A small machine builder makes palletizing equipment to order for single customers: feed mills, fertiliser plants and cement packers, where people still stack bags by hand. It needs a floor-standing column-type bag palletizing robot with its gripper. The robot takes filled bags from a roller table and stacks them on pallets to either side. Bag widths differ between customers, so the gripper must be adjustable with hand tools.

The air is dusty, the floor is concrete and the work runs two shifts a day. If mains or air fail, the bag must stay held and the arm must not sink. The plant's own fitter must be able to change a motor or a cable. Drive amplifiers and controller stand in the builder's own cabinet and connect by plugs.

This is a middle-priced machine. The maker is a plate, welding and machining shop. It pays for no moulds or casting patterns, and its gantry mill takes pieces up to 4 m long.

| Item | Target or limit |
|---|---|
| Yearly volume | 60 |
| Rated load in the gripper | 60 kg |
| Bags | 400 to 500 mm wide, 600 to 750 long, up to 180 thick |
| Rate | 300 bags an hour |
| Pick-up table | 700 mm high; 50 mm rollers at 100 mm pitch, lying across the bag |
| Stack, with 150 mm pallet | up to 1,800 mm |
| Reach, turning axis to gripper centre | at least 1,800 mm |
| Working arc | at least 250° |
| Overall height | at most 4,200 mm |
| Foot, up to 300 mm above the floor | within 900 x 900 mm |
| Mass, for the plant's fork truck | at most 2,000 kg |
| Supply | 380 V three-phase, 5 kW; air at 6 bar |
| Gripper mounting | ISO 9409-1-125-6-M10 |

# The design

**Keeping the weight off the motors**

The load is 60 kg. I estimate the gripper at 45 kg, so the wrist carries about 105 kg, up to 2 m from the turning axis. The first question is which motors have to hold that up.

If the arm's elbow bends in a vertical plane, its motor holds the forearm all day. I put the forearm with its wrist drive at 46 kg, so the mass moment about the elbow is 105 x 0.95 + 46 x 0.48 = 122 kg m, and 122 x 9.81 = 1,200 N m. With upright axes at turn, elbow and wrist, the weight goes into bearings and the motors only accelerate. A sliding beam would also do, but its tail sweeps the space behind the column. I choose a turning column, a carriage that climbs it, a rigid inner arm and a forearm that swings under its tip. The elbow is 1,050 mm from the column's axis and the wrist 950 mm further, which gives 2,000 mm.

Only the lift still works against gravity. The moving side weighs about 260 kg loaded. Uncounterweighted, the lift needs 260 x (9.81 + 3) = 3,330 N on a 3 m/s² ramp. A counterweight of about 220 kg leaves 40 x 9.81 + 480 x 3 = 1,830 N. A 2 kW servo with a 15:1 reducer and a pinion of 30 mm pitch radius is rated at 2,850 N. Without the counterweight it would need 2,550 N just to hold the load and more than its rating whenever it starts upward or stops a descent, so the counterweight earns its place. It hangs inside the column on a leaf chain.

**What sizes the column**

The column is 300 x 300 x 16 square tube in S355. With the arm straight out, about 330 kg m hangs in front of its axis; on a ramp that is 4.2 kN m over a modulus of 1,634 cm³, or 2.6 MPa, so strength doesn't decide the size. The contents do: the bore is 268 mm, the steel slabs are 240 x 170, and a 60 x 40 tube beside them carries the cables. That leaves 9 mm between slab and cable tube.

For the lift I compare a ball screw with a rack. At 0.6 m/s a 20 mm lead turns at 1,800 rpm, and a 40 mm screw 2.4 m long, simply supported at its ends, starts to whip near 840. The rack has no such limit. It is module 3, between two size 35 profile rails 2,440 mm long. The carriage's blocks stand 276 mm apart. With about 287 kg m hanging in front of the rails, a ramp gives 287 x 12.8 / 0.276 = 13.3 kN, or 6.7 kN a block.

Rails and rack need one straight, parallel datum, and a welded column has none. I weld flat bars to its face, then mill the seats and shoulders in one set-up, which the 4 m gantry allows. The arm and forearm follow the same rule: weld first, then mill seats, fits and lid faces.

**The drives**

*Turn.* A 1.5 kW servo drives through 25:1 and a 17-tooth pinion round a fixed 102-tooth slewing ring, 150:1 in all. 2,000 rpm gives 80°/s. Peak torque is held to 1,900 N m, which is 1,900 / 6 = 317 N m on a reducer rated 330. The reducer's pilot bore is milled in the same set-up as the ring's seat, so the gear mesh needs no adjustment.

*Elbow.* A 153:1 cycloidal reducer with its own output bearings carries the forearm directly. Its limit is tilt: 122 x 12.8 = 1,560 N m on the lift's ramps, against 1,666 allowed. That is why the ramps are held to 3 m/s². An emergency stop at 7.2 m/s² asks about 2,080 of the 3,332 allowed for a moment. The motor turns at 140 / 6 x 153 = 3,570 rpm, above its rated 3,000 but under its 5,000 limit.

*Wrist.* A 0.4 kW servo on 81:1 needs 2,700 rpm for 200°/s.

The inner arm is 150 x 150 x 6 tube. About 270 kg m beyond its flange gives 3.46 kN m on a ramp, some 23 MPa at the root. The forearm is 100 x 100 x 5. Its worst section is at the first hand hole underneath: about 77 kg m beyond it gives 990 N m on a modulus of 33 cm³, or 30 MPa. Both are S235.

Rubber-like buffers end the travel of turn, lift and elbow; the wrist has no end stop. The loaded arm, about 646 kg m², brings 646 x 1.396² / 2 = 630 J at full turning speed, and the turn buffer takes 700, provided the motor no longer pushes. At 1,900 N m it would use up the spare 70 J in 2°, so the torque must be cut by then or the buffer must grow; which of the two is to be worked out.

**Taking a bag off rollers**

Suction leaks on dusty woven bags, and clamping from the sides alone relies on friction. I use two jaws of bent fingers that reach under the bag. The rollers set the finger pitch at 100 mm; 16 mm fingers pass the 50 mm gaps easily. Nine fingers a side cover 816 mm.

Each jaw turns on a shaft, worked by a 63 mm air cylinder. It shuts with the rod drawn in: 2,803 mm² x 0.6 MPa = 1,680 N, and on a 64 mm lever 108 N m before friction. Half the load at the fingertips on a ramp asks 30 x 12.8 x 0.137 = 53 N m. The jaws bolt into slotted aluminium profiles and slide to suit bags from 344 to 550 mm wide.

A double-solenoid valve keeps its position without current. A pilot-operated valve on each cylinder's closing port traps the air if a hose tears.

**How 60 a year gets made**

None of our own pieces is cast. Plates are laser- or flame-cut, bars and tubes sawn, covers folded, round parts turned. The pinions are hobbed and case-hardened in 16MnCr5. Gripper plates are aluminium to spare the wrist; fingers and their bars are stainless 304. The counterweight's guides are acetal, routed to each tube's measured bore, because stock tube varies. Servos, reducers, ring, rails, rack, cylinders and drag chain are bought.

**Cables, assembly and service**

Leads enter at a plug panel in the base, make a loose loop, and rise through the slewing ring. The loop takes ±145° over 1.3 m, about 110° a metre. They climb inside the column, cross to the carriage in a drag chain and run on inside the arm; a conduit arches over the elbow. Each motor's lead has a plug at its far end and can be drawn out alone.

The base is anchored first, then ring and turntable, column, turn drive, rails and carriage. The counterweight goes in from above before the head closes the tube. Lift drive, arm, forearm and gripper follow. Bellows keep dust off the rails, hatches open the column and arm, and four loops on the column take a fork truck.

**Check against the brief**

The model that follows still lacks the rod locks and the longer lines to the cylinders that I ask for below; both hold up its release.

- Load, 60 kg: to be worked out again once the rod locks' weight is known. Without them, the elbow bearing is at 94% of its allowance on the lift's ramps alone, so a heavier gripper means gentler ramps. Turn and elbow ramping at the same moment push the low-hanging bag sideways and can use up more than the rest; such combined moves need gentler ramps, to be worked out before release and then tested.
- Bags: missed until the lines to the cylinders are longer. The jaws themselves suit widths from 344 to 550 mm, with 217 mm clear between fingers and bearing supports.
- Rate: for the top layer, 125° of turn (2.1 s) and 1.15 m of lift (2.1 s), one after the other, there and back, with 1.8 s for jaws and settling, take 10.2 s, or 350 an hour. Turn ramps half as steep, to spare the elbow, add 0.5 s each way: 11.2 s, or 320. Met on paper, to be tested with real bags.
- Pick-up table: met for height and pitch, with 16 mm fingers in 50 mm gaps. The gaps must be free for 48 mm below the roller tops, and out to about 370 mm either side of the bag's middle for the widest bags; the buyer has yet to confirm that.
- Stack: met. Between the limit switches the shut fingers' underside runs from 133 to 2,023 mm; a full stack needs 1,832. As they open, the tips dip 32 mm, so a bag drops nearly 50 mm. Beside a bag that already lies in the layer the fingers must open above it, and with 180 mm bags the drop grows to about 230 mm. That stays open: the buyer must say what drop the bags stand, and if it is less, the simple pivot must change. How neatly the layers lie is to be tested.
- Reach 2,000 mm and arc 290°: met.
- Height 3,652 mm: met. Foot: the turning nose sweeps a circle of about 810 mm, met.
- Mass: the pieces add up to about 1,400 kg, met.
- Supply: power not shown. Motor ratings add up to 4.9 kW at the shafts, and losses can take that past 5. The cycle's draw has to be worked out and the ramps staggered to suit; peak draw is to be measured. The cylinders are sized at 6 bar, met.
- Gripper mounting: met for outside, inner pilot, bolt circle and dowel. A flange of 148 mm would hold the bolts and save about 0.8 kg at the wrist, but a gripper could then centre only on the inner pilot. So the tool flange is turned to the standard's 160 mm.
- Mains or air failure: met for the arm, missed for the bag. Brakes hold turn, lift and elbow (the lift's has 40 x 9.81 x 0.03 / 15 = 0.8 N m to hold, on a motor rated 6.4), and the jaws stay shut as long as their air lasts. The wrist has no brake, but no weight turns it. How long the trapped air holds is to be tested, but in the end it leaks away, and the bag could fall on someone clearing the stoppage. Each jaw cylinder must get a rod lock that a spring clamps when the air fails, and move outward to make room for it; the lock's length and weight have to be worked out, because the elbow bearing has little to spare.
- Dust: sealed blocks, bellows and IP65 motors; to be tested in service.
- Two shifts a day: life isn't shown. It has to be calculated for reducers, chains, hoses and welds at 300 x 16 = 4,800 bags a day.
- Concrete floor: eight M20 anchors share 330 x 17 = 5,600 N m in an emergency stop; their hold has to be calculated for the buyer's slab.
- Adjustment and repair with hand tools: missed for the bag width, where the slots suffice but the lines to the cylinders are too short. Repair is met by the hatches and plugs; the crimp contacts in the base connector need their own small tool. The air tubes and switch leads to the cylinders are laid for the narrowest setting and have to be longer for wider bags. Even a 400 mm bag is wider than that, so each must be made (550 - 344) / 2 = 103 mm longer, plus the distance that the rod lock moves the cylinder outward, with its slack tied up clear of the bag.
- Yearly volume: met without moulds or patterns. Price: not costed; that must be done before release.

One more limit: the lift servo's full peak would put 8,550 x 0.03 = 256 N m on a reducer rated 208. Ramps use only 55 and the emergency stop about 115, so the amplifier is limited to 2.3 times the rated force, and 2,850 x 2.3 x 0.03 = 197 N m.

design.py (build123d, millimetres) builds the pieces and their assembly, and ends with product, the parts list, where each made piece names the folder of its shop programs. Its other words: bodies: what moves as one, the first standing still; joins: how the copies of a body hold; joints: a tree, each at 0 in the pose drawn; stops: copies that meet at the end of a range; loops: pins that close a linkage; couples: gears, screws, belts and cables; cables: drawn only; order: each copy with the way it comes from, and how far; show: about six seconds of the product at work; stands: false if it is held, hung or bolted down; mounted: what a wall, door or bench holds; slings: cloth or cord fast to two bodies; carries: the load of its use; yearly: how many are made in a year; spec: the ratings, loads, sizes and flows of such a product; turn: leaves its place by turning; drives: what moves each axis; tools: tool points with their payload. Part 1 of 5:

FILE: design.py
"""Column-type bag palletizer: turning column, lift carriage, elbow, wrist and a two-jaw finger gripper."""

import functools
import math
from collections import defaultdict, namedtuple

from build123d import *


X, Y, Z = Vector(1, 0, 0), Vector(0, 1, 0), Vector(0, 0, 1)
UPRIGHT = (Align.CENTER, Align.CENTER, Align.MIN)
HANGING = (Align.CENTER, Align.CENTER, Align.MAX)
PITCH = {3: 0.5, 4: 0.7, 5: 0.8, 6: 1, 8: 1.25, 10: 1.5, 12: 1.75, 16: 2, 20: 2.5}
CLEAR = {3: 3.4, 4: 4.5, 5: 5.5, 6: 6.6, 8: 9, 10: 11, 12: 13.5, 16: 17.5, 20: 22}
HEAD = {3: 5.5, 4: 7, 5: 8.5, 6: 10, 8: 13, 10: 16, 12: 18, 16: 24}
COUNTERBORE = {5: (10, 6), 6: (11, 6.5), 8: (14, 9), 10: (18, 11), 12: (20, 13)}
LEAD_IN, PILOT_PLAY, RUNNING, TIGHT = 0.5, 0.06, 0.1, 0.025

# A pattern of holes: the face that they start from, places on it, diameter and depth.
Holes = namedtuple("Holes", "face points d depth kind blind pitch counterbore countersink", defaults=("drill", False, None, None, None))


def plain(face, points, d, depth):
    return Holes(face, points, d, depth)


def clear(face, points, m, depth, sunk=False):
    return Holes(face, points, CLEAR[m], depth, counterbore=COUNTERBORE[m] if sunk else None)


def tapped(face, points, m, depth, blind=False, pitch=None):
    return Holes(face, points, m, depth, "tap", blind, pitch or PITCH[m])


def reamed(face, points, d, depth):
    return Holes(face, points, d, depth, "ream", countersink=d + 2 * LEAD_IN)


def top(z):
    return Plane((0, 0, z), X, Z)


def bottom(z):
    return Plane((0, 0, z), X, -Z)


def grid(xs, ys):
    return [(x, y) for x in xs for y in ys]


def both(size):
    return (-size, size)


def polar(r, angle):
    return (r * math.cos(math.radians(angle)), r * math.sin(math.radians(angle)))


def circle_of(d, count, start=0):
    return [polar(d / 2, start + 360 * k / count) for k in range(count)]


def seen_from_below(points):
    return [(x, -y) for x, y in points]


# An end stop is a wedge between the radii near and far. Its buffers sit at along and level on two faces,
# each set back by face from the moving link's centre line as that stands at angle from the wedge's middle.
Stop = namedtuple("Stop", "near far height angle face along level")
Buffer = namedtuple("Buffer", "d height thread stud")


def stop_half(s, x):
    """Half the wedge's width."""
    return (x * math.sin(math.radians(s.angle)) - s.face) / math.cos(math.radians(s.angle))


def stop_faces(s):
    return [Plane(Vector(polar(s.along, side * s.angle)) + polar(s.face, side * (s.angle - 90)) + Z * s.level, polar(1, side * s.angle),
                  polar(1, side * (s.angle + 90))) for side in both(1)]


ARM_Z, ELBOW_X, FOREARM = 1835, 1050, 950
BASE_ANGLE, ELBOW_ANGLE, GRIPPER_ANGLE = -35, -83, -40
TURN_SWING, LIFT_DOWN, LIFT_UP = 145, 1050, 900  # at the top the fingers pass over a 2000 stack
ELBOW_SWING, WRIST_SWING, JAW_SWING = 140, 180, 50
STOP_ANGLE = -45  # on the base: the middle of the turn's dead zone
WRIST_ZERO = -60  # the gripper against the forearm in mid-range: its air fittings then point away from the forearm

# ---- base
FLOOR, FLOOR_T, ANCHOR_AT = 750, 20, 325
ANCHORS = [p for p in grid((-ANCHOR_AT, 0, ANCHOR_AT), (-ANCHOR_AT, 0, ANCHOR_AT)) if any(p)]
BOX, WALL_T, WALL_H = 470, 15, 100
BASE_TOP, BASE_TOP_T, PILOT_H = 480, 26, 4
BASE_TOP_Z = FLOOR_T + WALL_H
RING_Z = BASE_TOP_Z + BASE_TOP_T
PILOT_TOP = BASE_TOP_T + PILOT_H
CABLE_HOLE, BUSH_BORE, BUSH_L = 130, 112, 55
BUSH_COLLAR, BUSH_BOLTS = (164, 6), circle_of(146, 3, 30)
PANEL, PANEL_T, PANEL_WINDOW, PANEL_BOLTS = (420, 84), 6, (350, 64), grid(both(195), both(26))
CONNECTORS, CONNECTOR_CUT, CONNECTOR_BACK = grid(both(115), [0]), (112, 36), 20  # size 24B bulkhead housings
CONNECTOR_EARS, AIR_INLET, INLET_THREAD, EARTH = grid(both(65), both(16)), (-22, 0), 12, (24, -18)
CONNECTOR_HOLES = tapped(top(PANEL_T), [(x + u, y + v) for x, y in CONNECTORS for u, v in CONNECTOR_EARS], 4, PANEL_T)
AIR_INLET_HOLE, EARTH_HOLE = tapped(top(PANEL_T), [AIR_INLET], 16, PANEL_T, pitch=1.5), tapped(top(PANEL_T), [EARTH], 5, PANEL_T)
TIE_BAR, TIE_BAR_D, TIE_BAR_Y = (320, 55), 6, -22
PANEL_HOLES = tapped(top(WALL_T), [(x, y + WALL_H / 2) for x, y in PANEL_BOLTS], 6, WALL_T)
# Two bolt heads under the turntable trip the home switch, 1 degree past each end of the turn.
FLAG_R, FLAG_DROP, FLAG_ANGLES = 120, 22, [90 - STOP_ANGLE + a for a in both(TURN_SWING + 5.5)]
HOME_HOLE = tapped(top(PILOT_TOP), [(-FLAG_R, 0)], 12, PILOT_TOP, pitch=1)
TOOLING_HOLE = plain(top(PILOT_TOP), [(FLAG_R, 0)], 9, PILOT_TOP)
BASE_BUSH_HOLES = tapped(top(PILOT_TOP), BUSH_BOLTS, 5, 12, blind=True)
SWITCH_L, SWITCH_GAP, SWITCH_NUT = 75, 2, (17, 4)

# ---- slewing ring, turntable and turn gear
RING_RACE, RING_BORE, RING_H, RING_STEP = 404, 310, 60, 10
RING_MODULE, RING_TEETH, TURN_TEETH, RING_FACE = 5, 102, 17, 45
RING_CIRCLE, TABLE_CIRCLE = 455, 350
RING_BOLTS, TABLE_BOLTS = circle_of(RING_CIRCLE, 12, 20), circle_of(TABLE_CIRCLE, 12)
RING_SEAT_HOLES = tapped(top(BASE_TOP_T), RING_BOLTS, 12, BASE_TOP_T)
INNER_RING_HOLES = clear(bottom(RING_STEP), TABLE_BOLTS, 12, RING_H, sunk=True)
# As the column turns, every screw of the ring passes a key hole: the outer ring's one in the foot plate, the inner ring's one in the base top.
KEY_HOLE, KEY_HOLE_ANGLES, RING_KEY_HOLES = 20, (135, 225), circle_of(RING_CIRCLE, 12, 15)
BASE_KEY_HOLES = plain(top(PILOT_TOP), [polar(TABLE_CIRCLE / 2, a) for a in KEY_HOLE_ANGLES], 24, PILOT_TOP)
# Two nipples on the foot plate feed the ball track through turntable and inner ring; a third drops grease on the teeth.
GREASE_R, GREASE_ANGLES, GREASE_WAY = 185, (165, 195), 5
RACE_NIPPLES, TEETH_NIPPLE = [polar(GREASE_R, a) for a in GREASE_ANGLES], (-RING_MODULE * RING_TEETH / 2, 0)
TURN_Y = RING_MODULE * (RING_TEETH + TURN_TEETH) / 2
TABLE_Z, TABLE_T, TABLE_R = RING_Z + RING_H + RING_STEP, 26, 310
TABLE_TOP = TABLE_Z + TABLE_T
NOSE_W, NOSE_Y, NOSE_R = 200, 390, 6
SKIRT_T, SKIRT_H, SKIRT_GAP = 2, 90, 20
GUARD_Y = math.ceil(math.sqrt(TABLE_R**2 - (NOSE_W / 2) ** 2)) + NOSE_R - 1
SKIRT_SEAM, SKIRT_SCREWS, SKIRT_FLOOR_R = 0.2, (-72, -24, 24, 72), 249  # two halves, closed underneath
SKIRT_SWEEP, SKIRT_HALVES = 180 - SKIRT_GAP - SKIRT_SEAM, [270 + a for a in both(90 - SKIRT_GAP / 2)]
SKIRT_ANGLES = [half + a for half in SKIRT_HALVES for a in SKIRT_SCREWS]
GUARD_END_SCREWS, GUARD_SIDE_SCREW = both(50), 312
# 2 degrees past each end of the turn the nose meets a buffer on an ear of the base. The loaded arm brings 630 J at full speed.
TURN_BUFFER, EAR, SEAT_R = Buffer(d=80, height=80, thread=12, stud=25), (434, 130), 345
TURN_STOP = Stop(near=352, far=432, height=90, angle=180 - TURN_SWING - 2, face=NOSE_W / 2 + SKIRT_T + TURN_BUFFER.height, along=352, level=46)
STOP_BOLTS = [(368, 0), (392, 0), *grid([420], both(36))]
EAR_HOLES = tapped(top(PILOT_TOP).rotated((0, 0, STOP_ANGLE)), STOP_BOLTS, 12, PILOT_TOP)
STRIKER, STRIKER_BOLTS = (40, 74, 60), grid([0], both(19))  # backs the guard where the buffer strikes
STRIKERS = grid(both((NOSE_W - STRIKER[0]) / 2), [349])


def rim_faces(z, out=0, angles=SKIRT_ANGLES):
    """Where the skirt's screws meet the turntable's edge, or a sheet that lies on it."""
    return [Plane((*polar(TABLE_R + out, a), z), Z, (*polar(1, a), 0)) for a in angles]


def nose_faces(z, out=0):
    return [*(Plane((x, NOSE_Y + out, z), Z, Y) for x in GUARD_END_SCREWS), *(Plane((s * (NOSE_W / 2 + out), GUARD_SIDE_SCREW, z), Z, s * X) for s in both(1))]


# ---- the two large drives: 115-frame planetary reducer on a 130-flange servo
Servo = namedtuple("Servo", "flange flange_t body length cap_d cap_l pilot circle screw shaft shaft_l key tap core brake")
LARGE_SERVO = Servo(flange=130, flange_t=15, body=112, length=161, cap_d=95, cap_l=40, pilot=110, circle=145, screw=8, shaft=22, shaft_l=55, key=6, tap=8,
                    core=50, brake=32)
TURN_SERVO = LARGE_SERVO._replace(core=76)
ELBOW_SERVO = Servo(flange=80, flange_t=10, body=78, length=145, cap_d=72, cap_l=30, pilot=70, circle=90, screw=6, shaft=19, shaft_l=35, key=6, tap=6,
                    core=50, brake=35)
WRIST_SERVO = Servo(flange=60, flange_t=8, body=60, length=72, cap_d=56, cap_l=20, pilot=50, circle=70, screw=5, shaft=14, shaft_l=30, key=5, tap=5,
                    core=36, brake=0)
NAMEPLATE, LARGE_NAMEPLATE_Z, ELBOW_NAMEPLATE_Z = (32, 45, 0.5), 55, 80
SOCKET_D, SOCKET_H, PLUG_H, PLUG_L = 23, 12, 22, 40  # M23 sockets with angled plugs
REDUCER_SIDE, REDUCER_L, REDUCER_FLANGE_T = 115, 110, 30
REDUCER_PILOT, REDUCER_PILOT_L, REDUCER_BOLTS = 110, 12, circle_of(130, 4, 45)  # AB115 type
NECK_L, ADAPTOR_T = 40, 22
ADAPTOR_BOLTS, ADAPTOR_GRIP = circle_of(76, 4), 15
MOTOR_FACE = REDUCER_L + NECK_L + ADAPTOR_T
SHAFT_D, SHAFT_SHOULDER, SHAFT_L = 32, 14, 51
SHAFT_KEY, KEY_W, KEYWAY, KEYWAY_R = 10, 8, 3.3, 0.5  # keys to DIN 6885
# Each reducer's pilot sits in a bore that is milled with the seat of its ring or its rail blocks: the mesh needs no setting.
TURN_POCKET, TURN_POCKET_R, TURN_SINK = (REDUCER_SIDE + 2,) * 2, 6, 10  # lowers the shaft to the ring's teeth
Pinion = namedtuple("Pinion", "module teeth length face hub recess")
LIFT_MODULE, LIFT_TEETH = 3, 20
TURN_PINION = Pinion(module=RING_MODULE, teeth=TURN_TEETH, length=59, face=49, hub=60, recess=6)
LIFT_PINION = Pinion(module=LIFT_MODULE, teeth=LIFT_TEETH, length=53, face=45, hub=50, recess=0)
BACKLASH, PINION_GRIP, PINION_WASHER, PINION_WASHER_T = 0.02, 53, 44, 8
TURN_RATIO, LIFT_RATIO = 25, 15

# ---- column
COLUMN, COLUMN_WALL, COLUMN_R, COLUMN_TOP = 300, 16, 24, 3400
FACE = COLUMN / 2
FOOT_X, FOOT_Y, FOOT_T, FOOT_CORNER = 235, 230, 25, 42
COLUMN_Z = TABLE_TOP + FOOT_T
FOOT_BOLTS = grid(both(185), both(180)) + grid(both(55), both(190)) + grid(both(195), both(80))
FOOT_DOWELS, FOOT_DOWEL_D = grid([0], both(205)), 12
RIB_AT, RIB_W, RIB_H = 115, 70, 415
RIB_T, RIB_TIP = 12, 8
LOOP, LOOP_WALL, LOOP_L = (200, 100), 10, 100
LOOP_X, LOOP_Z = 90, 1050
PAD, PAD_T, PAD_X, PAD_ZS = 45, 10, 90, (760, 2245)
PAD_HOLE = tapped(top(PAD_T), [(0, 0)], 6, PAD_T)
HATCH, HATCH_T, HATCH_Z, HAND_HOLE = (195, 160), 3, 410, 110
HATCH_BOLTS = grid(both(82), both(65))
WINDOW_Z = 1320  # a second hatch, on the far side, at the chain's anchor when the weight stands on its rests
FRONT, BACK = Plane((FACE, 0, 0), Y, X), Plane((-FACE, 0, 0), -Y, -X)
NEAR, FAR = Plane((0, -FACE, 0), X, -Y), Plane((0, FACE, 0), -X, Y)
GLAND_D, GLAND_H, GLAND_THREAD = 16, 14, 8
TURN_GLANDS = tapped(FAR, grid(both(80), [360]), GLAND_D, COLUMN_WALL, pitch=1.5)
CLIP_TAB, CLIP_BELOW = 10, 35
COLUMN_EARTH = tapped(Plane((FACE - COLUMN_WALL, 0, 400), Z, -X), [(0, 0), (-CLIP_BELOW, CLIP_TAB)], 5, COLUMN_WALL)  # inside, across from the hatch
RISER, RISER_WALL, RISER_Z, RISER_COLLAR = (60, 40), 3, (380, 1460), 4
LEAD_BAR_D, LEAD_BAR_L, LEAD_BAR_X = 8, 170, -19  # across the foot plate's hole

# ---- lift: size 35 rails, module 3 rack
RAIL_Y, RAIL_Z, RAIL_L, RAIL_W = 95, 450, 2440, 34
RAIL_H, RAIL_PITCH, RAIL_SINK = 29, 80, 12
RAIL_HOLES = [(0, RAIL_PITCH * (k - 15)) for k in range(31)]
RAIL_MID = RAIL_Z + RAIL_L / 2
RAIL_PAD, RAIL_SEAT, RAIL_SHOULDER = (45, 12), 8, 6
BLOCK_W, BLOCK_L, BLOCK_TOP, BLOCK_BOLTS = 70, 112, 55, grid(both(25), both(25))
BLOCKS = grid(both(RAIL_Y), (-229, 47))
RACK_TEETH, RACK_FACE, RACK_BACK = 224, 30, 26
RACK_SEAT, RACK_BOLT_Y = 25, 15
RACK_PITCH = math.pi * LIFT_MODULE
RACK_L, RACK_Y = RACK_TEETH * RACK_PITCH, LIFT_MODULE * LIFT_TEETH / 2
RACK_HOLES = [(RACK_BOLT_Y, 55 + 125 * k) for k in range(17)]
RACK_PAD, RACK_PAD_FROM, RACK_PAD_L = (25, 30), 4, 2115
FLANK_CUT, FLANK_FROM = 0.5, 11  # above its seams the pad is milled on both sides, where the pinion and the rail blocks pass
RACK_PAD_FLANKS = (RACK_PAD_FROM + FLANK_CUT, RACK_PAD_FROM + RACK_PAD[0] - FLANK_CUT)
LIFT_DRIVE_Z = -195
RACK_Z = ARM_Z + LIFT_DRIVE_Z - 120 * RACK_PITCH
CAM, LIMIT_Y, LIMIT_LEAD = (20, 80, 18), -46, 30  # the switch trips that far before a buffer; an emergency stop from full speed takes 25
CAM_ZS = [ARM_Z + way * (travel - LIMIT_LEAD + CAM[1] / 2) for way, travel in ((-1, LIFT_DOWN), (1, LIFT_UP))]
LIFT_BUFFER, BUFFER_Y, BUFFER_BLOCK = Buffer(d=50, height=75, thread=10, stud=20), -38, (60, 40, 30)
BUFFER_HOLE = tapped(top(0), [(BUFFER_BLOCK[0] - LIFT_BUFFER.d / 2, 0)], LIFT_BUFFER.thread, BUFFER_BLOCK[2])

# ---- carriage
CARRIAGE_W, CARRIAGE_T, CARRIAGE_TOP = 280, 20, 118
CARRIAGE_BOTTOM, SEAT_DEPTH = -290, 2
CARRIAGE_H, CARRIAGE_MID = CARRIAGE_TOP - CARRIAGE_BOTTOM, (CARRIAGE_TOP + CARRIAGE_BOTTOM) / 2
CARRIAGE_X = FACE + RAIL_SEAT + BLOCK_TOP - SEAT_DEPTH + CARRIAGE_T
SEAT_FROM, SEAT_TO = RAIL_Y - BLOCK_W / 2 - 2, RAIL_Y + BLOCK_W / 2 + 0.05
LUG, LUG_Y, LUG_BOLTS = (75, 30, 40), -17.5, grid((-42, -20), [0])
LUG_ZS = (CARRIAGE_BOTTOM + LUG[1] / 2, CARRIAGE_TOP - LUG[1] / 2)
FLANGE_T, FLANGE_BOLTS, FLANGE_DOWELS, DOWEL_D = 20, grid(both(118), (-95, 0, 95)), grid(both(118), [-48]), 10
SIDE_T, SIDE_W, SIDE_BOLTS = 3, CARRIAGE_X - FACE - 2, (-229, -125, 47)
RATING_PLATE, RATING_AT, RATING_BOLTS = (55, 95, 1), (-50, -18), grid([0], both(40))
BELLOWS_DEPTH, PLEAT, PLEATS = SIDE_W, 18, (64, 76)
CLOTH, FRAME_T = 0.8, 3
FRAME_RIM, FRAME_BOLTS = 20, grid([-12], both(100))
FRAME_CLIP, FOLD_CLIP = 10, 6  # the frames' inner corners and the inner folds are cut back to pass the rail pads' seams
BLOCK_SCREW_HOLES = clear(top(0), [(y + u, z + v) for y, z in BLOCKS for u, v in BLOCK_BOLTS], 8, CARRIAGE_T, sunk=True)
LUG_SCREW_HOLES = clear(top(0), [(y, z) for z in LUG_ZS for y, _ in LUG_BOLTS], 10, CARRIAGE_T, sunk=True)
LIFT_REDUCER_HOLES = tapped(top(0), [(y, z + LIFT_DRIVE_Z) for y, z in REDUCER_BOLTS], 8, CARRIAGE_T)
LIMIT_HOLE = tapped(top(0), [(LIMIT_Y, 0)], 12, CARRIAGE_T, pitch=1)
CARRIAGE_HOLES = [BLOCK_SCREW_HOLES, LUG_SCREW_HOLES, tapped(top(0), FLANGE_BOLTS, 12, CARRIAGE_T), reamed(top(0), FLANGE_DOWELS, DOWEL_D, CARRIAGE_T),
                  LIFT_REDUCER_HOLES, LIMIT_HOLE]
CARRIAGE_EDGE_HOLES = [*(tapped(Plane((s * CARRIAGE_W / 2, 0, -CARRIAGE_T / 2 + 2), Y, s * X), grid(SIDE_BOLTS, [0]), 5, 9, blind=True) for s in both(1)),
                       *(tapped(Plane((0, y, 0), s * Z, s * Y), [(s * u, v) for u, v in FRAME_BOLTS], 4, 8, blind=True)
                         for s, y in ((1, CARRIAGE_TOP), (-1, CARRIAGE_BOTTOM)))]
FLANGE_HOLES = [clear(top(FLANGE_T), FLANGE_BOLTS, 12, FLANGE_T), reamed(top(FLANGE_T), FLANGE_DOWELS, DOWEL_D + 0.03, FLANGE_T),
                plain(top(FLANGE_T), [(LIMIT_Y, 0)], 36, FLANGE_T)]
FRAME_HOLES_AT = [(CARRIAGE_X + u, v) for u, v in FRAME_BOLTS]

# ---- head and counterweight
CAP_T, CAP_BOLTS = 20, grid(both(FACE - COLUMN_WALL / 2), both(80)) + grid(both(80), both(FACE - COLUMN_WALL / 2))
LEAF_D, SHEAVE_R, SHEAVE_W = 12, 97, 40
SHEAVE_RIM, SHEAVE_GROOVE, LEAF_HOLE = 100, 22, 40
SHEAVE_UP, CHEEK, CHEEK_T = 115, (270, 230), 10
CHEEK_CORNER, HOOD_T = 10, 1.5
SHEAVE_Z = COLUMN_TOP + CAP_T + SHEAVE_UP
HOOD_BOLT_ZS, HOOD_LIFT = (40, 180), 6
SHEAVE_BEARING, JAW_BEARING = (25, 33.6, 52, 15), (25, 32, 47, 12)  # 6205 and 6005: bore, inner ring, outside, width
SPACER_D, SPACER_L, AXLE_HEAD, AXLE_THREAD = 32, 10, (36, 8), 36
SHIM = (25, 35, 1)  # DIN 988, one at each cheek, picked to fill the gap that welding leaves
CHEEK_GAP = SHEAVE_W + 2 * (SPACER_L + SHIM[2])
SLAB, SLABS, TIE_RODS = (240, 170, 50), 13, grid(both(80), [0])
GUIDE_T, GUIDE_PLAY, WEIGHT_TOP_T = 20, 2, 25  # the play is taken from each tube's measured bore
GUIDE_CORNER, GUIDE_RELIEF, GUIDE_RELIEF_R = 30, (120, 6), 12  # the guides bear beside the corners only, clear of the tube's seam and of its walls' bow
WEIGHT_LOW, REST_Y, REST_GAP = 590, 52, 15  # two buffers inside the tube catch the weight; at its highest it stays 110 under the cap
WEIGHT_H, WEIGHT_Z, TIE_ROD_L = SLABS * SLAB[2] + 2 * GUIDE_T + WEIGHT_TOP_T, WEIGHT_LOW + LIFT_UP, 780
ANCHOR_H = 50

# ---- inner arm
ARM, ARM_WALL, ARM_R = 150, 6, 12
ARM_X = CARRIAGE_X + FLANGE_T
ARM_L = ELBOW_X - ARM_X
ARM_RIB_L, ARM_RIB_H, ARM_RIB_T, ARM_RIB_Y = 410, 38, 8, 54

# ---- drag chain and its two boxes
LINK, LINK_H, LINK_W = 68, 56, 100
LINK_T, PIVOT_D, LINK_TURN = 1.5, 20, 22.5
LINKS_UP, LINKS_DOWN = 12, 7
CHAIN_X, CHAIN_Y, FIXED_BOX_Z, CHAIN_END = -5, -245, 1505, 29
CHAIN_SPAN = LINK * sum(math.sin(math.radians(LINK_TURN * k)) for k in range(1, 8))
CHAIN_BOX, CHAIN_BOX_WALL, CHAIN_BOX_END, CHAIN_WINDOW = (60, 100), 5, -315, (38, 88)
CHAIN_FOOT, BOX_CAP_T, GROMMET_HOLE = 3, 3, 45
MOVING_BOX_Z = FIXED_BOX_Z + (LINKS_UP - LINKS_DOWN) * LINK
CHAIN_BOLTS = grid([0], both(LINK_W / 2 + 10))
BOX_FLANGE, BOX_FLANGE_T, BOX_BOLTS, BOX_HOLE = (108, 116), 4, grid(both(44), both(42)), 70
ARM_BOX_X = CHAIN_X + CHAIN_SPAN - ARM_X

# ---- elbow and wrist: RV-40E and RV-20E type reducers, each in a tube under a lid that carries the servo
Joint = namedtuple("Joint", "outside bottom height seat bore flange flange_t length circle screw "
                            "output output_pilot output_circle output_screw output_seal servo motor_seat recess lid_circle ratio")
ELBOW = Joint(outside=203, bottom=6, height=172, seat=45, bore=160, flange=190, flange_t=24, length=76, circle=175, screw=8,
              output=136, output_pilot=50, output_circle=90, output_screw=12, output_seal=60,
              servo=ELBOW_SERVO, motor_seat=120, recess=47, lid_circle=182, ratio=153)
WRIST = Joint(outside=180, bottom=4, height=116, seat=36, bore=122, flange=145, flange_t=20, length=65, circle=134, screw=6,
              output=105, output_pilot=36, output_circle=58, output_screw=10, output_seal=45,
              servo=WRIST_SERVO, motor_seat=90.4, recess=2, lid_circle=152, ratio=81)
LID_T, LID_SPIGOT, LID_FLOOR, CUP_WALL, CASE_SEAL = 10, 14, 22, 5, 10
FINISH_STOCK, FIT_RUN_OUT = 0.5, 4  # the housings' seats and fits are cut once the link is welded
GEAR_FROM, DRAW_GRIP = 12, 20  # a draw bolt holds the input gear on the servo's shaft
OUTPUT_DOWEL, OUTPUT_DOWEL_OUT = (8, 24), 10
ZERO_D, ZERO_DEPTH = 5, 10  # a gauge with two pins enters the housing's and the output's zero holes when the joint stands in mid-range
CORD, CORD_GROOVE, FACE_CORD, FACE_GROOVE = 3, (4.2, 2.4), 2, (2.5, 1.55)  # O-rings, squeezed 20 and 22%
ELBOW_Z = ARM_Z - 91
CONDUIT_D, CONDUIT_FITTING_H, CONDUIT_BACK = 34, 14, 210
CONDUIT_OUT, CONDUIT_TOP = 260, 2195
ARM_TOP, ARM_UNDER = top(ARM / 2), bottom(-ARM / 2)
LIFT_GLANDS = tapped(ARM_UNDER, [(220, 20), (150, 0)], GLAND_D, ARM_WALL, pitch=1.5)
ELBOW_GLANDS = tapped(ARM_TOP, grid([ARM_L - 115], both(42)), GLAND_D, ARM_WALL, pitch=1.5)
ARM_CONDUIT = tapped(ARM_TOP, [(ARM_L - CONDUIT_BACK, 0)], 32, ARM_WALL, pitch=1.5)
ARM_SIDE = Plane((ARM_BOX_X, -ARM / 2, MOVING_BOX_Z - ARM_Z), X, -Y)
ARM_FAR, ARM_HAND_HOLE = Plane((ARM_BOX_X, ARM / 2, 0), -X, Y), 90  # the way to the limit switch and the leads
ARM_HATCH_HOLES = tapped(ARM_FAR, BOX_BOLTS, 6, ARM_WALL)
ARM_EARTH = tapped(Plane((ARM_BOX_X, ARM_WALL - ARM / 2, -36), -X, Y), [(0, 0), (-30, CLIP_TAB)], 5, ARM_WALL)
ARM_HOLES = [LIFT_GLANDS, ELBOW_GLANDS, ARM_CONDUIT, plain(ARM_SIDE, [(0, 0)], BOX_HOLE, ARM_WALL), tapped(ARM_SIDE, BOX_BOLTS, 6, ARM_WALL),
             plain(ARM_FAR, [(0, 0)], ARM_HAND_HOLE, ARM_WALL), ARM_HATCH_HOLES, ARM_EARTH]
# Half a degree past each end of the elbow's swing, a lug on the forearm meets a pad under the arm; that takes the loaded forearm's 380 J in 6 degrees.
ELBOW_LUG, ELBOW_PAD, ELBOW_PAD_BOLTS, ELBOW_PAD_GRIP = (100, 70, 30), (100, 26, 45), grid(both(25), [0]), 12
ELBOW_STOP = Stop(near=138, far=218, height=30, angle=180 - ELBOW_SWING - 0.5, face=ELBOW_LUG[1] / 2 + ELBOW_PAD[2], along=165, level=ELBOW_PAD[1] / 2)

# ---- forearm
FORE, FORE_WALL, FORE_R = 100, 5, 8
HUB_T, HUB_D, HUB_WALL = 18, 194, 6
HUB_RING_T, HUB_OPENING = 10, 120
HUB_COVER, HUB_COVER_T, HUB_COVER_BOLTS = 156, 2, circle_of(140, 4, 45)
FORE_TOP, FORE_UNDER, WRIST_DROP = top(-HUB_T), bottom(-HUB_T - FORE), 130
COVER_D, COVER_WALL, COVER_L = 90, 3, 98
COVER_CAP_T, COVER_BOLTS = 14, grid([0], both(36.5))
LEAD_Z, LEAD_HOLE = 72, 30
VALVE_BOX, VALVE_BOX_T, VALVE_BOX_X = (185, 84, 48), 1.5, 717
VALVE_BOX_BOLTS = [(640, 22), (792, -17)]
BOX_SEAL_W, BOX_SEAL_T, BOX_GAP = 6, 3, 2  # the pillars hold the box's rim 2 off the forearm, in a foam strip
VALVE, VALVE_AT, VALVE_BOLTS, VALVE_PORTS = (131, 18, 27), (732, 22), grid(both(26), [0]), both(9)  # 4V120-06 type
EXHAUSTS, VALVE_SLOT = grid(both(14), [0]), (43, 15)  # inlet and silencers hang in the forearm
BOARD, BOARD_T, BOARD_AT = (112, 42), 1.6, (724, -14)
BOARD_LIFT, BOARD_BOLTS = 8, grid(both(51), both(16))
VALVE_BOX_PORTS = [*((VALVE_AT[0] + x, VALVE_AT[1]) for x in VALVE_PORTS), (VALVE_AT[0] + 32, -4)]
SIGNAL_HOLE, DECK_HOLE, PORT_HOLE, SERVICE_LOOP = (643, -14), 22, 12, (215, 305)
SIGNAL_BORES, REED_BORES = [(0, 0, 5), (-4, -4, 3)], [(x, 0, 3) for x in both(2)]  # where the leads pass the grommets
FORE_WINDOW, FORE_WINDOW_R, FORE_WINDOWS = (140, 60), 20, grid((410, 720), [0])  # hand holes underneath
FORE_HATCH, FORE_HATCH_T, FORE_HATCH_BOLTS, FORE_VENTS = (170, 84), 2, grid(both(77), both(30)), grid(range(-45, 46, 15), [0])
FORE_HATCH_HOLES = tapped(FORE_UNDER, [(x + u, v) for x, _ in FORE_WINDOWS for u, v in FORE_HATCH_BOLTS], 4, FORE_WALL)
FORE_CONDUIT = tapped(FORE_TOP, [(CONDUIT_OUT, 0)], 32, FORE_WALL, pitch=1.5)
WRIST_SOCKETS = tapped(FORE_TOP, grid([835], both(20)), GLAND_D, FORE_WALL, pitch=1.5)
WRIST_SOCKET_H, WRIST_PLUG_H = 15, 42  # M12 sockets and plugs
LOOP_GLANDS = tapped(FORE_UNDER, grid(SERVICE_LOOP, [0]), GLAND_D, FORE_WALL, pitch=1.5)
VALVE_HOLES = tapped(FORE_TOP, [(VALVE_AT[0] + x, VALVE_AT[1]) for x, _ in VALVE_BOLTS], 3, FORE_WALL)
BOARD_HOLES = tapped(FORE_TOP, [(BOARD_AT[0] + x, BOARD_AT[1] + y) for x, y in BOARD_BOLTS], 3, FORE_WALL)
PILLAR_HOLES = tapped(FORE_TOP, VALVE_BOX_BOLTS, 4, FORE_WALL)
FORE_EARTH = tapped(FORE_TOP, [(656, 31)], 5, FORE_WALL)
FOREARM_HOLES = [FORE_EARTH, FORE_CONDUIT, WRIST_SOCKETS, LOOP_GLANDS, VALVE_HOLES, BOARD_HOLES, PILLAR_HOLES, FORE_HATCH_HOLES,
                 plain(FORE_TOP, [SIGNAL_HOLE], DECK_HOLE, FORE_WALL)]

# ---- tool flange: outside, pilot, bolt circle and dowel of ISO 9409-1-125-6-M10
TOOL_D, TOOL_H, TOOL_PILOT = 160, 36, 80
TOOL_RECESS, TOOL_BOLTS, TOOL_DOWEL = 8, circle_of(125, 6), [(0, 62.5)]
TOOL_SCREW_HOLES = clear(bottom(TOOL_RECESS), circle_of(WRIST.output_circle, 6), WRIST.output_screw, TOOL_H - TOOL_RECESS, sunk=True)
TOOL_HOLES = [TOOL_SCREW_HOLES, tapped(bottom(0), TOOL_BOLTS, 10, 22, blind=True), reamed(bottom(0), seen_from_below(TOOL_DOWEL), DOWEL_D, TOOL_H)]

# ---- gripper: x along the bag, y across it
TOP_PLATE, TOP_PLATE_T, SPACER = (270, 260), 12, (30, 100, 40)
SPACER_Y, SPACER_BOLTS = 80, grid([0], both(30))
PROFILE, PROFILE_L, PROFILE_X = (30, 60), 680, 120  # 30 x 60, slot 8
PROFILE_CORE, END_CAP_T = 6.8, 4
PROFILE_CORES = grid([0], both(PROFILE[0] / 2))
PEG_D, PEG_L, PEG_RIB = PROFILE_CORE + 0.04, 10, 1.2  # the end cap's pegs, as pressed in
SLOT = [(4.1, 0), (4.1, -2.2), (8.2, -2.2), (8.2, -4.8), (4, -9)]
PROFILE_TOP = -TOP_PLATE_T - SPACER[2]
SPACERS = grid(both(PROFILE_X), both(SPACER_Y))
SPACER_SCREWS = [(x, y + v) for x, y in SPACERS for _, v in SPACER_BOLTS]
TEES, TEE_DROP, TEE_UP = [(50, 108), (86, 108)], 24, 12
SWIVEL_UP, SWIVEL_L, REED_HOLE, REED_HOLE_D = 10, 20, (20, 108), 14
HOSE_TIE, HOSE_OUTS, REED_OUT = (160, 170), (119, 127), 111  # where the loop is tied, ahead of and above the wrist, and each line's place in it
HOSE_SLOPE, HOSE_REACH, HOSE_BEND, HOSE_LEAN = 25, 330, 70, 20  # the slack below the tie, which winds round the wrist as it turns
HOSE_LEVEL = TEE_UP + SWIVEL_UP - TOOL_H
TOP_PLATE_HOLES = [clear(top(0), TOOL_BOLTS, 10, TOP_PLATE_T), clear(top(0), SPACER_SCREWS, 6, TOP_PLATE_T),
                   reamed(top(0), TOOL_DOWEL, DOWEL_D + 0.03, TOP_PLATE_T),
                   tapped(top(0), TEES, 14, TOP_PLATE_T, pitch=1), plain(top(0), [REED_HOLE], REED_HOLE_D, TOP_PLATE_T),
                   plain(top(PILOT_H), [(0, 0)], 14, TOP_PLATE_T + PILOT_H)]  # the way to the wrist's drain plug
# A jaw's own frame: z along its shaft, x outward, y up.
JAW_Y, JAW_DROP = 152, 44  # set along the profiles' slots, up to 255, for bags 340 to 550 wide
JAW_Z = PROFILE_TOP - PROFILE[1] - JAW_DROP
SUPPORT_W, SUPPORT_T, SUPPORT_UP = 80, 20, 70
SUPPORT_DOWN, SUPPORT_BORE = 36, 40
SUPPORT_Z, SUPPORT_BOLTS = PROFILE_X + PROFILE[0] / 2, grid(both(25), [JAW_DROP + PROFILE[0] / 2])
JAW_SHAFT_D, JAW_SHOULDER = 30, SUPPORT_Z + SUPPORT_T - JAW_BEARING[3]
SWING_T, SWING_Z, SWING_HUB, SWING_LEG = 20, 168, 35, 22
JAW_SHAFT_END, END_WASHER, END_WASHER_T, END_BOLTS = SWING_Z + SWING_T - 0.5, 46, 5, grid([0], both(6.5))
JAW_KEY, JAW_KEY_H, JAW_KEY_DEPTH = 20, 7, 4  # DIN 6885 B, all three toward the middle of the gripper
FINGER_D, FINGER_OUT, FINGER_TOP = 16, 28, -86
FINGER_DROP, FINGER_REACH, FINGER_BEND = 261, 165, 24
FINGER_TIP, FINGER_PITCH, FINGERS = 2, 100, 9
BAR, BAR_L, BAR_YS = (10, 25), 830, (-98, -198)
BAR_X = FINGER_OUT + FINGER_D / 2
LEG_X = BAR_X + BAR[0]
LEG_HOLES = tapped(Plane((LEG_X, 0, SWING_T / 2), Y, -X), grid(BAR_YS, [0]), 8, SWING_LEG)
BAR_HOLES = clear(Plane((0, 0, 0), Z, -X), grid(both(SWING_Z + SWING_T / 2), [0]), 8, BAR[0])
LEVER_R, LEVER_T, LEVER_HUB = 71, 16, 27
LEVER_EYE, PIN_D = 14, 14
EYE_BUSH = (PIN_D, PIN_D + 2, 15)
PIN_X, PIN_Y = polar(LEVER_R, 90 - JAW_SWING / 2)
LEVER_SET_SCREW = tapped(Plane((-LEVER_HUB, 0, 0), Y, -X), [(0, 0)], 6, LEVER_HUB - JAW_SHAFT_D / 2)
BORE, CYLINDER_D, CYLINDER_L, STROKE = 63, 70, 135, 2 * PIN_X
ROD_D, PISTON_L, CYLINDER_HEAD = 20, 25, 28
NOSE_X, TRUNNION_X, TRUNNION_D = 92, 106, 16
TRUNNION_Z, TRUNNION_T = 39, 12
PORT_XS, G14 = (NOSE_X + 20, NOSE_X + CYLINDER_L - 12), (13.16, 1.337)
G18, CHECK_VALVE_L = (9.73, 0.907), 30
PILOT_PORT, PILOT_BRANCH = (-16, 0, 38), (15, 0, 24)  # a 4 mm tube from the opening line lifts the holding valve
CROSS_T, CROSS_FROM = 12, SUPPORT_W / 2  # butts on the supports, against the cylinder's pull
CROSS_TO, CROSS_BOLTS = 85, (51, 74)

# ---- features that many pieces share
def drill(*patterns):
    """Cuts patterns of holes in the part being built; a blind thread has its core hole three pitches deeper."""
    for h in patterns:
        with Locations(h.face), Locations(*h.points):
            if h.counterbore:
                CounterBoreHole(h.d / 2, h.counterbore[0] / 2, h.counterbore[1], h.depth + 1)
            elif h.countersink:
                CounterSinkHole(h.d / 2, h.countersink / 2, h.depth + 1, 90)
            elif h.blind:
                Hole(h.d / 2, h.depth)
                core, depth = (h.d - h.pitch) / 2, h.depth + 3 * h.pitch
                Hole(core, depth)
                with Locations((0, 0, -depth)):
                    Cone(0, core, 0.6 * core, align=HANGING, mode=Mode.SUBTRACT)
            else:
                Hole(h.d / 2, h.depth + 1)


def broken(profile):
    """A turned profile of (r, z) corners; a third number chamfers that corner."""
    points = []
    for before, corner, after in zip(profile[-1:] + profile[:-1], profile, profile[1:] + profile[:1]):
        here = Vector(corner[:2])
        ends = [here + (Vector(p[:2]) - here).normalized() * corner[2] for p in (before, after)] if len(corner) > 2 else [here]
        points += [(p.X, p.Y) for p in ends]
    return points


def section(profile):
    """The half section of a turned piece, to be revolved about z."""
    with BuildSketch(Plane.XZ) as half:
        Polygon(*broken(profile), align=None)
    return half.sketch


def sleeve(bore, outside, length, edge=LEAD_IN):
    return [(bore / 2, length, edge), (outside / 2, length, edge), (outside / 2, 0, edge), (bore / 2, 0, edge)]


def gear(module, teeth, start=0):
    """Involute teeth of 20 degrees, the first one pointing to the angle start."""
    pitch = module * teeth / 2
    base, root, tip = pitch * math.cos(math.radians(20)), pitch - 1.25 * module, pitch + module
    involute = lambda r: math.degrees(math.sqrt((r / base) ** 2 - 1) - math.acos(base / r))
    half = lambda r: math.degrees((math.pi / 2 - BACKLASH) * module / 2 / pitch) + involute(pitch) - involute(max(r, base))
    low, blend = max(base, root), 0.5 * module
    radii = [low + (tip - low) * k / 4 for k in range(5)]
    foot = half(low) + math.degrees(0.38 * module / root) * (base > root)
    edges = [Edge.make_line(polar(tip, -half(tip)), polar(tip, half(tip))), Edge.make_line(polar(root, foot), polar(root, 360 / teeth - foot))]
    for side in both(1):
        flank = [Vector(polar(r, side * half(r))) for r in radii]
        if base > root:
            heel = Vector(polar(root + blend, side * half(low)))
            edges += [Edge.make_spline(flank), Edge.make_line(flank[0], heel), Edge.make_tangent_arc(heel, -heel, polar(root, side * foot))]
        else:
            edges.append(Edge.make_three_point_arc(*flank[::2]))
    return Face(Wire([edge.rotate(Axis.Z, start + 360 * k / teeth) for k in range(teeth) for edge in edges]))


def keyed_bore(d, key, angle=0, corner=0):
    with BuildSketch() as bore:
        Circle(d / 2)
        Rectangle(d / 2 + KEYWAY, key, rotation=angle, align=(Align.MIN, Align.CENTER))
        if corner:
            fillet(bore.vertices().sort_by_distance((0, 0))[-2:], corner)
    return bore.sketch


def hexagon(across_flats, z=0):
    with BuildSketch(top(z)) as sketch:
        RegularPolygon(across_flats / 2, 6, major_radius=False)
    return sketch.sketch


def make_turned(profile, *holes):
    with BuildPart() as piece:
        revolve(section(profile), Axis.Z)
        drill(*holes)
    return piece.part


def make_plate(size, thickness, corner, *holes):
    """A flat piece about its centre, from z = 0 up."""
    with BuildPart() as plate:
        with BuildSketch():
            RectangleRounded(*size, corner) if corner else Rectangle(*size)
        extrude(amount=thickness)
        drill(*holes)
    return plate.part


def make_stop(s, *holes):
    with BuildPart() as stop:
        with BuildSketch():
            half = [(x, stop_half(s, x)) for x in (s.near, s.far)]
            Polygon(*seen_from_below(half), *half[::-1], align=None)
        extrude(amount=s.height)
        drill(*holes)
    return stop.part


def box_section(size, wall, corner, plane=Plane.XY):
    with BuildSketch(plane) as tube:
        RectangleRounded(*size, corner)
        RectangleRounded(size[0] - 2 * wall, size[1] - 2 * wall, corner - wall, mode=Mode.SUBTRACT)
    return tube.sketch


# ---- base
def make_floor_plate():
    return make_plate((FLOOR, FLOOR), FLOOR_T, 12, clear(top(FLOOR_T), ANCHORS, 20, FLOOR_T))


def make_base_wall():
    with BuildPart() as wall:
        with Locations((-BOX / 2, 0, 0)):
            Box(BOX - WALL_T, WALL_H, WALL_T, align=Align.MIN)
    return wall.part


def make_connector_wall():
    with BuildPart() as wall:
        add(make_base_wall())
        with BuildSketch(), Locations((0, WALL_H / 2)):
            RectangleRounded(*PANEL_WINDOW, 6)
        extrude(amount=WALL_T, mode=Mode.SUBTRACT)
        drill(PANEL_HOLES)
    return wall.part


def make_connector_panel():
    """Wired on the bench; behind it, a hand reaches the home switch."""
    with BuildPart() as panel:
        with BuildSketch():
            RectangleRounded(*PANEL, 6)
            with Locations(*CONNECTORS):
                RectangleRounded(*CONNECTOR_CUT, 3, mode=Mode.SUBTRACT)
        extrude(amount=PANEL_T)
        drill(CONNECTOR_HOLES, AIR_INLET_HOLE, EARTH_HOLE, clear(top(PANEL_T), PANEL_BOLTS, 6, PANEL_T))
    return panel.part


def make_tie_bar():
    """Behind the panel: the leads are tied to it, and their slack loop starts here."""
    half, depth = TIE_BAR[0] / 2, TIE_BAR[1]
    with BuildPart() as bar:
        with BuildLine() as path:
            FilletPolyline((-half, 0), (-half, depth), (half, depth), (half, 0), radius=2 * TIE_BAR_D)
        with BuildSketch(Plane((-half, 0, 0), X, Y)):
            Circle(TIE_BAR_D / 2)
        sweep(path=path.line)
    return bar.part


BASE_PILOT = (RING_RACE - PILOT_PLAY) / 2
BASE_TOP_HOLES = [RING_SEAT_HOLES, HOME_HOLE, TOOLING_HOLE, BASE_KEY_HOLES, BASE_BUSH_HOLES, EAR_HOLES]


def make_base_top():
    with BuildPart() as plate:
        with BuildSketch():
            RectangleRounded(BASE_TOP, BASE_TOP, 15)
            Rectangle(*EAR, rotation=STOP_ANGLE, align=(Align.MIN, Align.CENTER))
        extrude(amount=PILOT_TOP)
        revolve(section([(BASE_PILOT, PILOT_TOP - 2 * LEAD_IN), (BASE_PILOT, BASE_TOP_T), (SEAT_R, BASE_TOP_T), (SEAT_R, PILOT_TOP),
                         (BASE_PILOT - 2 * LEAD_IN, PILOT_TOP)]), Axis.Z, mode=Mode.SUBTRACT)
        Hole(CABLE_HOLE / 2)
        drill(*BASE_TOP_HOLES)
    return plate.part


STOP_BLOCK_HOLES = clear(top(TURN_STOP.height), STOP_BOLTS, 12, TURN_STOP.height)
TURN_BUFFER_HOLES = [tapped(face, [(0, 0)], TURN_BUFFER.thread, TURN_BUFFER.stud + 3, blind=True) for face in stop_faces(TURN_STOP)]


def make_stop_block():
    return make_stop(TURN_STOP, STOP_BLOCK_HOLES, *TURN_BUFFER_HOLES)


def groove(root, depth, start, width):
    return section([(root, start), (root + depth, start), (root + depth, start + width), (root, start + width)])


BUSH_R = CABLE_HOLE / 2 - 1.5
CABLE_BUSH = [(BUSH_BORE / 2, BUSH_COLLAR[1], 3), (BUSH_COLLAR[0] / 2, BUSH_COLLAR[1], 1), (BUSH_COLLAR[0] / 2, 0, LEAD_IN), (BUSH_R, 0), (BUSH_R, -BUSH_L, 1),
              (BUSH_BORE / 2, -BUSH_L, 3)]
BUSH_HOLES = clear(top(BUSH_COLLAR[1]), BUSH_BOLTS, 5, BUSH_COLLAR[1])


def make_cable_bush():
    """Keeps the twisting leads off the plates' edges."""
    return make_turned(CABLE_BUSH, BUSH_HOLES)


# ---- turntable and drives
FLAG_HOLES = tapped(bottom(-PILOT_H), seen_from_below([polar(FLAG_R, a) for a in FLAG_ANGLES]), 12, TABLE_T + PILOT_H)
TABLE_TOOLING_HOLE = plain(top(TABLE_T), [polar(FLAG_R, 90 - STOP_ANGLE)], 9, TABLE_T + PILOT_H)
TURN_REDUCER_HOLES = tapped(top(TABLE_T - TURN_SINK), [(x, y + TURN_Y) for x, y in REDUCER_BOLTS], 8, TABLE_T - TURN_SINK)
TEETH_NIPPLE_HOLE = tapped(top(TABLE_T), [TEETH_NIPPLE], 8, TABLE_T, pitch=1)
TABLE_BUSH_HOLES = tapped(bottom(-PILOT_H), BUSH_BOLTS, 5, 12, blind=True)

TABLE_HOLES = [FLAG_HOLES, TABLE_TOOLING_HOLE, TABLE_BUSH_HOLES, TURN_REDUCER_HOLES, TEETH_NIPPLE_HOLE, tapped(top(TABLE_T), FOOT_BOLTS, 16, TABLE_T),
               tapped(top(TABLE_T), TABLE_BOLTS + [(x + u, y + v) for x, y in STRIKERS for u, v in STRIKER_BOLTS], 12, TABLE_T),
               reamed(top(TABLE_T), FOOT_DOWELS, FOOT_DOWEL_D, TABLE_T),
               plain(top(TABLE_T), RING_KEY_HOLES, KEY_HOLE, TABLE_T), plain(top(TABLE_T), RACE_NIPPLES, GREASE_WAY, TABLE_T),
               *(tapped(face, [(0, 0)], 5, 10, blind=True) for face in rim_faces(TABLE_T / 2) + nose_faces(TABLE_T / 2))]


def make_turntable():
    with BuildPart() as table:
        with BuildSketch() as outline:
            Circle(TABLE_R)
            Rectangle(NOSE_W, NOSE_Y, align=(Align.CENTER, Align.MIN))
            fillet(outline.vertices().filter_by_position(Axis.Y, 1, NOSE_Y), NOSE_R)
        extrude(amount=TABLE_T)
        Cylinder((RING_BORE - PILOT_PLAY) / 2, PILOT_H, align=HANGING)
        chamfer(table.edges().group_by(Axis.Z)[0], 2 * LEAD_IN)
        Hole(CABLE_HOLE / 2)
        with BuildSketch(top(TABLE_T)), Locations((0, TURN_Y)):
            RectangleRounded(*TURN_POCKET, TURN_POCKET_R)
        extrude(amount=-TURN_SINK, mode=Mode.SUBTRACT)
        with Locations((0, TURN_Y, TABLE_T - TURN_SINK)):
            CounterSinkHole(REDUCER_PILOT / 2, REDUCER_PILOT / 2 + LEAD_IN, TABLE_T, 90)
        drill(*TABLE_HOLES)
    return table.part


STRIKER_HOLES = clear(top(STRIKER[2]), STRIKER_BOLTS, 12, STRIKER[2], sunk=True)


def make_striker():
    return make_plate(STRIKER[:2], STRIKER[2], 0, STRIKER_HOLES)


SKIRT_HOLES = [clear(face, [(0, 0)], 5, SKIRT_T) for face in rim_faces(-TABLE_T / 2, SKIRT_T, SKIRT_SCREWS)]


def make_sector(inside, width, height, *holes):
    """A part of a ring as long as half the skirt, about the x axis, from z = 0 down."""
    with BuildPart() as sector:
        with BuildSketch(Plane.XZ.rotated((0, 0, -SKIRT_SWEEP / 2))), Locations((inside, 0)):
            Rectangle(width, height, align=(Align.MIN, Align.MAX))
        revolve(axis=Axis.Z, revolution_arc=SKIRT_SWEEP)
        drill(*holes)
    return sector.part


def make_skirt():
    return make_sector(TABLE_R, SKIRT_T, SKIRT_H, *SKIRT_HOLES)


def make_skirt_floor():
    return make_sector(SKIRT_FLOOR_R, TABLE_R - SKIRT_FLOOR_R, SKIRT_T)


def channel(width, near, far, radius, thickness):
    """A U of sheet that opens toward -y: its inside is width wide and runs from y = near to far."""
    with BuildSketch() as u:
        for grow, mode in ((thickness, Mode.ADD), (0, Mode.SUBTRACT)):
            with BuildSketch(mode=mode) as half:
                with Locations((0, near)):
                    Rectangle(width + 2 * grow, far - near + grow, align=(Align.CENTER, Align.MIN))
                fillet(half.vertices().group_by(Axis.Y)[-1], radius + grow)
    return u.sketch


GUARD_HOLES = [clear(face, [(0, 0)], 5, SKIRT_T) for face in nose_faces(-TABLE_T / 2, SKIRT_T)]


def make_pinion_guard():
    with BuildPart() as guard:
        extrude(channel(NOSE_W, GUARD_Y, NOSE_Y, SKIRT_T, SKIRT_T), amount=-SKIRT_H)
        drill(*GUARD_HOLES)
    return guard.part


def make_guard_floor():
    """Fills the gap between the skirt's two floors."""
    edge = 90 - SKIRT_GAP + SKIRT_SEAM
    side = [(NOSE_W / 2, NOSE_W / 2 * math.tan(math.radians(edge))), (NOSE_W / 2, NOSE_Y)]
    with BuildPart() as floor:
        with BuildSketch() as outline:
            Polygon((0, 0), *side, *[(-x, y) for x, y in side[::-1]], align=None)
            fillet(outline.vertices().group_by(Axis.Y)[-1], SKIRT_T)
            Circle(SKIRT_FLOOR_R, mode=Mode.SUBTRACT)
        extrude(amount=-SKIRT_T)
    return floor.part


def pinion_blank(p):
    tip, bore, washer = p.module * (p.teeth + 2) / 2, SHAFT_D / 2, PINION_WASHER / 2 + 2
    far = [(washer, -p.length, LEAD_IN), (washer, -PINION_GRIP, 1)] if p.recess else []
    return [(bore, 0, LEAD_IN), (p.hub / 2, 0, 1), (p.hub / 2, p.face - p.length, 1), (tip, p.face - p.length, 1), (tip, -p.length, 1), *far,
            (bore, -PINION_GRIP, LEAD_IN)]


def make_pinion(p):
    with BuildPart() as pinion:
        revolve(section(pinion_blank(p)), Axis.Z)
        extrude(gear(p.module, p.teeth), amount=p.length, dir=-Z, mode=Mode.INTERSECT)
        extrude(keyed_bore(SHAFT_D, SHAFT_KEY, corner=KEYWAY_R), amount=-p.length, mode=Mode.SUBTRACT)
    return pinion.part


def make_turn_pinion():
    return make_pinion(TURN_PINION)


def make_lift_pinion():
    return make_pinion(LIFT_PINION)


PINION_WASHER_SINK = (27 - CLEAR[12]) / 2  # for an ISO 10642 head
PINION_WASHER_PROFILE = [(CLEAR[12] / 2 + PINION_WASHER_SINK, PINION_WASHER_T), *sleeve(CLEAR[12], PINION_WASHER, PINION_WASHER_T)[1:],
                         (CLEAR[12] / 2, PINION_WASHER_T - PINION_WASHER_SINK)]


def make_pinion_washer():
    return make_turned(PINION_WASHER_PROFILE)


# ---- column
HATCHES = [BACK.shift_origin(BACK.origin + Z * HATCH_Z), FAR.shift_origin(FAR.origin + Z * WINDOW_Z)]
HATCH_HOLES = [tapped(face, HATCH_BOLTS, 6, COLUMN_WALL) for face in HATCHES]
COLUMN_OPENINGS = [*(plain(face, [(0, 0)], HAND_HOLE, COLUMN_WALL) for face in HATCHES), plain(NEAR, [(CHAIN_X, FIXED_BOX_Z)], BOX_HOLE, COLUMN_WALL)]
COLUMN_HOLES = [
    tapped(FRONT, [(y, RAIL_MID + z) for y in both(RAIL_Y) for _, z in RAIL_HOLES], 8, COLUMN_WALL),
    tapped(FRONT, [(RACK_Y + y, RACK_Z + z) for y, z in RACK_HOLES], 8, COLUMN_WALL),
    tapped(NEAR, [(CHAIN_X + x, FIXED_BOX_Z + z) for x, z in BOX_BOLTS], 6, COLUMN_WALL),
    *HATCH_HOLES, TURN_GLANDS, COLUMN_EARTH,
    tapped(top(COLUMN_TOP), CAP_BOLTS, 8, 18, blind=True),
]


def make_column_tube():
    with BuildPart() as tube:
        extrude(box_section((COLUMN, COLUMN), COLUMN_WALL, COLUMN_R, top(COLUMN_Z)), amount=COLUMN_TOP - COLUMN_Z)
        drill(*COLUMN_OPENINGS, *COLUMN_HOLES)
    return tube.part


RACE_NIPPLE_HOLES = tapped(top(FOOT_T), RACE_NIPPLES, 8, FOOT_T, pitch=1)
FOOT_KEY_HOLES = plain(top(FOOT_T), [polar(RING_CIRCLE / 2, a) for a in KEY_HOLE_ANGLES], KEY_HOLE, FOOT_T)
FOOT_HOLES = [clear(top(FOOT_T), FOOT_BOLTS, 16, FOOT_T), reamed(top(FOOT_T), FOOT_DOWELS, FOOT_DOWEL_D + 0.03, FOOT_T),
              tapped(top(FOOT_T), FRAME_HOLES_AT, 4, 8, blind=True), RACE_NIPPLE_HOLES, FOOT_KEY_HOLES]


def make_foot_plate():
    with BuildPart() as foot:
        with BuildSketch() as outline:
            Rectangle(2 * FOOT_X, 2 * FOOT_Y)
            chamfer(outline.vertices(), FOOT_CORNER)
            Circle(CABLE_HOLE / 2, mode=Mode.SUBTRACT)
        extrude(amount=FOOT_T)
        drill(*FOOT_HOLES)
    return foot.part


def make_lead_bar():
    """The leads are tied to it where they leave their slack loop; from here on they turn with the column."""
    with BuildPart() as bar:
        Cylinder(LEAD_BAR_D / 2, LEAD_BAR_L)
    return bar.part


def make_rib(along, across, thickness, tip):
    """A gusset in the corner of the x and y axes, clipped to pass the seam there."""
    with BuildPart() as rib:
        with BuildSketch():
            Polygon((12, 0), (along, 0), (along, tip), (tip, across), (0, across), (0, 12), align=None)
        extrude(amount=thickness / 2, both=True)
    return rib.part


def make_foot_rib():
    return make_rib(RIB_W, RIB_H, RIB_T, RIB_TIP)


def make_fork_loop():
    with BuildPart() as loop:
        extrude(box_section(LOOP, LOOP_WALL, 2 * LOOP_WALL), amount=LOOP_L / 2, both=True)
    return loop.part


def make_switch_pad():
    return make_plate((PAD, PAD), PAD_T, 0, PAD_HOLE)


def make_seat_bar(stock, start, length, seat, edge, holes):
    """A flat bar along y, milled down to a seat that ends at a shoulder at x = edge."""
    with BuildPart() as bar:
        with Locations(start):
            Box(stock[0], length, stock[1], align=Align.MIN)
        with Locations((edge, start[1], seat)):
            Box(stock[0], length, stock[1], align=(Align.MAX, Align.MIN, Align.MIN), mode=Mode.SUBTRACT)
        drill(holes)
    return bar.part


RAIL_PAD_HOLES, RACK_PAD_HOLES = clear(top(RAIL_SEAT), RAIL_HOLES, 8, RAIL_SEAT), clear(top(RACK_SEAT), RACK_HOLES, 8, RACK_SEAT)
RAIL_PAD_FROM = RAIL_W / 2 + RAIL_SHOULDER - RAIL_PAD[0]


def make_rail_pad():
    return make_seat_bar(RAIL_PAD, (RAIL_PAD_FROM, -RAIL_L / 2), RAIL_L, RAIL_SEAT, RAIL_W / 2, RAIL_PAD_HOLES)


def make_rack_pad():
    bar = make_seat_bar(RACK_PAD, (RACK_PAD_FROM, 0), RACK_PAD_L, RACK_SEAT, RACK_BACK, RACK_PAD_HOLES)
    with BuildPart() as pad:
        add(bar)
        for flank, side in zip(RACK_PAD_FLANKS, (Align.MAX, Align.MIN)):
            with Locations((flank, 0, FLANK_FROM)):
                Box(FLANK_CUT, RACK_PAD_L, RACK_PAD[1], align=(side, Align.MIN, Align.MIN), mode=Mode.SUBTRACT)
    return pad.part


def make_limit_cam():
    return make_plate(CAM[:2], CAM[2], 0)


def make_buffer_block():
    with BuildPart() as block:
        Box(*BUFFER_BLOCK, align=(Align.MIN, Align.CENTER, Align.MAX))
        drill(BUFFER_HOLE)
    return block.part


def make_hatch():
    return make_plate(HATCH, HATCH_T, 4, clear(top(HATCH_T), HATCH_BOLTS, 6, HATCH_T))


def make_cable_riser():
    """Keeps the leads clear of the counterweight; welded in from the tube's lower end and through the box's opening."""
    with BuildPart() as riser:
        extrude(box_section(RISER, RISER_WALL, 2 * RISER_WALL), amount=RISER_Z[1] - RISER_Z[0])
    return riser.part


# ---- head and counterweight
CAP_HOLES = [clear(top(CAP_T), CAP_BOLTS, 8, CAP_T), tapped(bottom(0), FRAME_HOLES_AT, 4, 8, blind=True)]


def make_head_cap():
    with BuildPart() as cap:
        with BuildSketch():
            with Locations(((FOOT_X - FACE) / 2, 0)):
                RectangleRounded(FOOT_X + FACE, COLUMN, 10)
            with Locations((0, 0), (2 * SHEAVE_R, 0)):
                Circle(LEAF_HOLE / 2, mode=Mode.SUBTRACT)
        extrude(amount=CAP_T)
        drill(*CAP_HOLES)
    return cap.part


CHEEK_HOLES = [reamed(top(CHEEK_T), [(0, SHEAVE_UP)], SHEAVE_BEARING[0], CHEEK_T),
               *(tapped(Plane((s * CHEEK[0] / 2, 0, CHEEK_T / 2), Y, s * X), grid(HOOD_BOLT_ZS, [0]), 5, 10, blind=True) for s in both(1))]
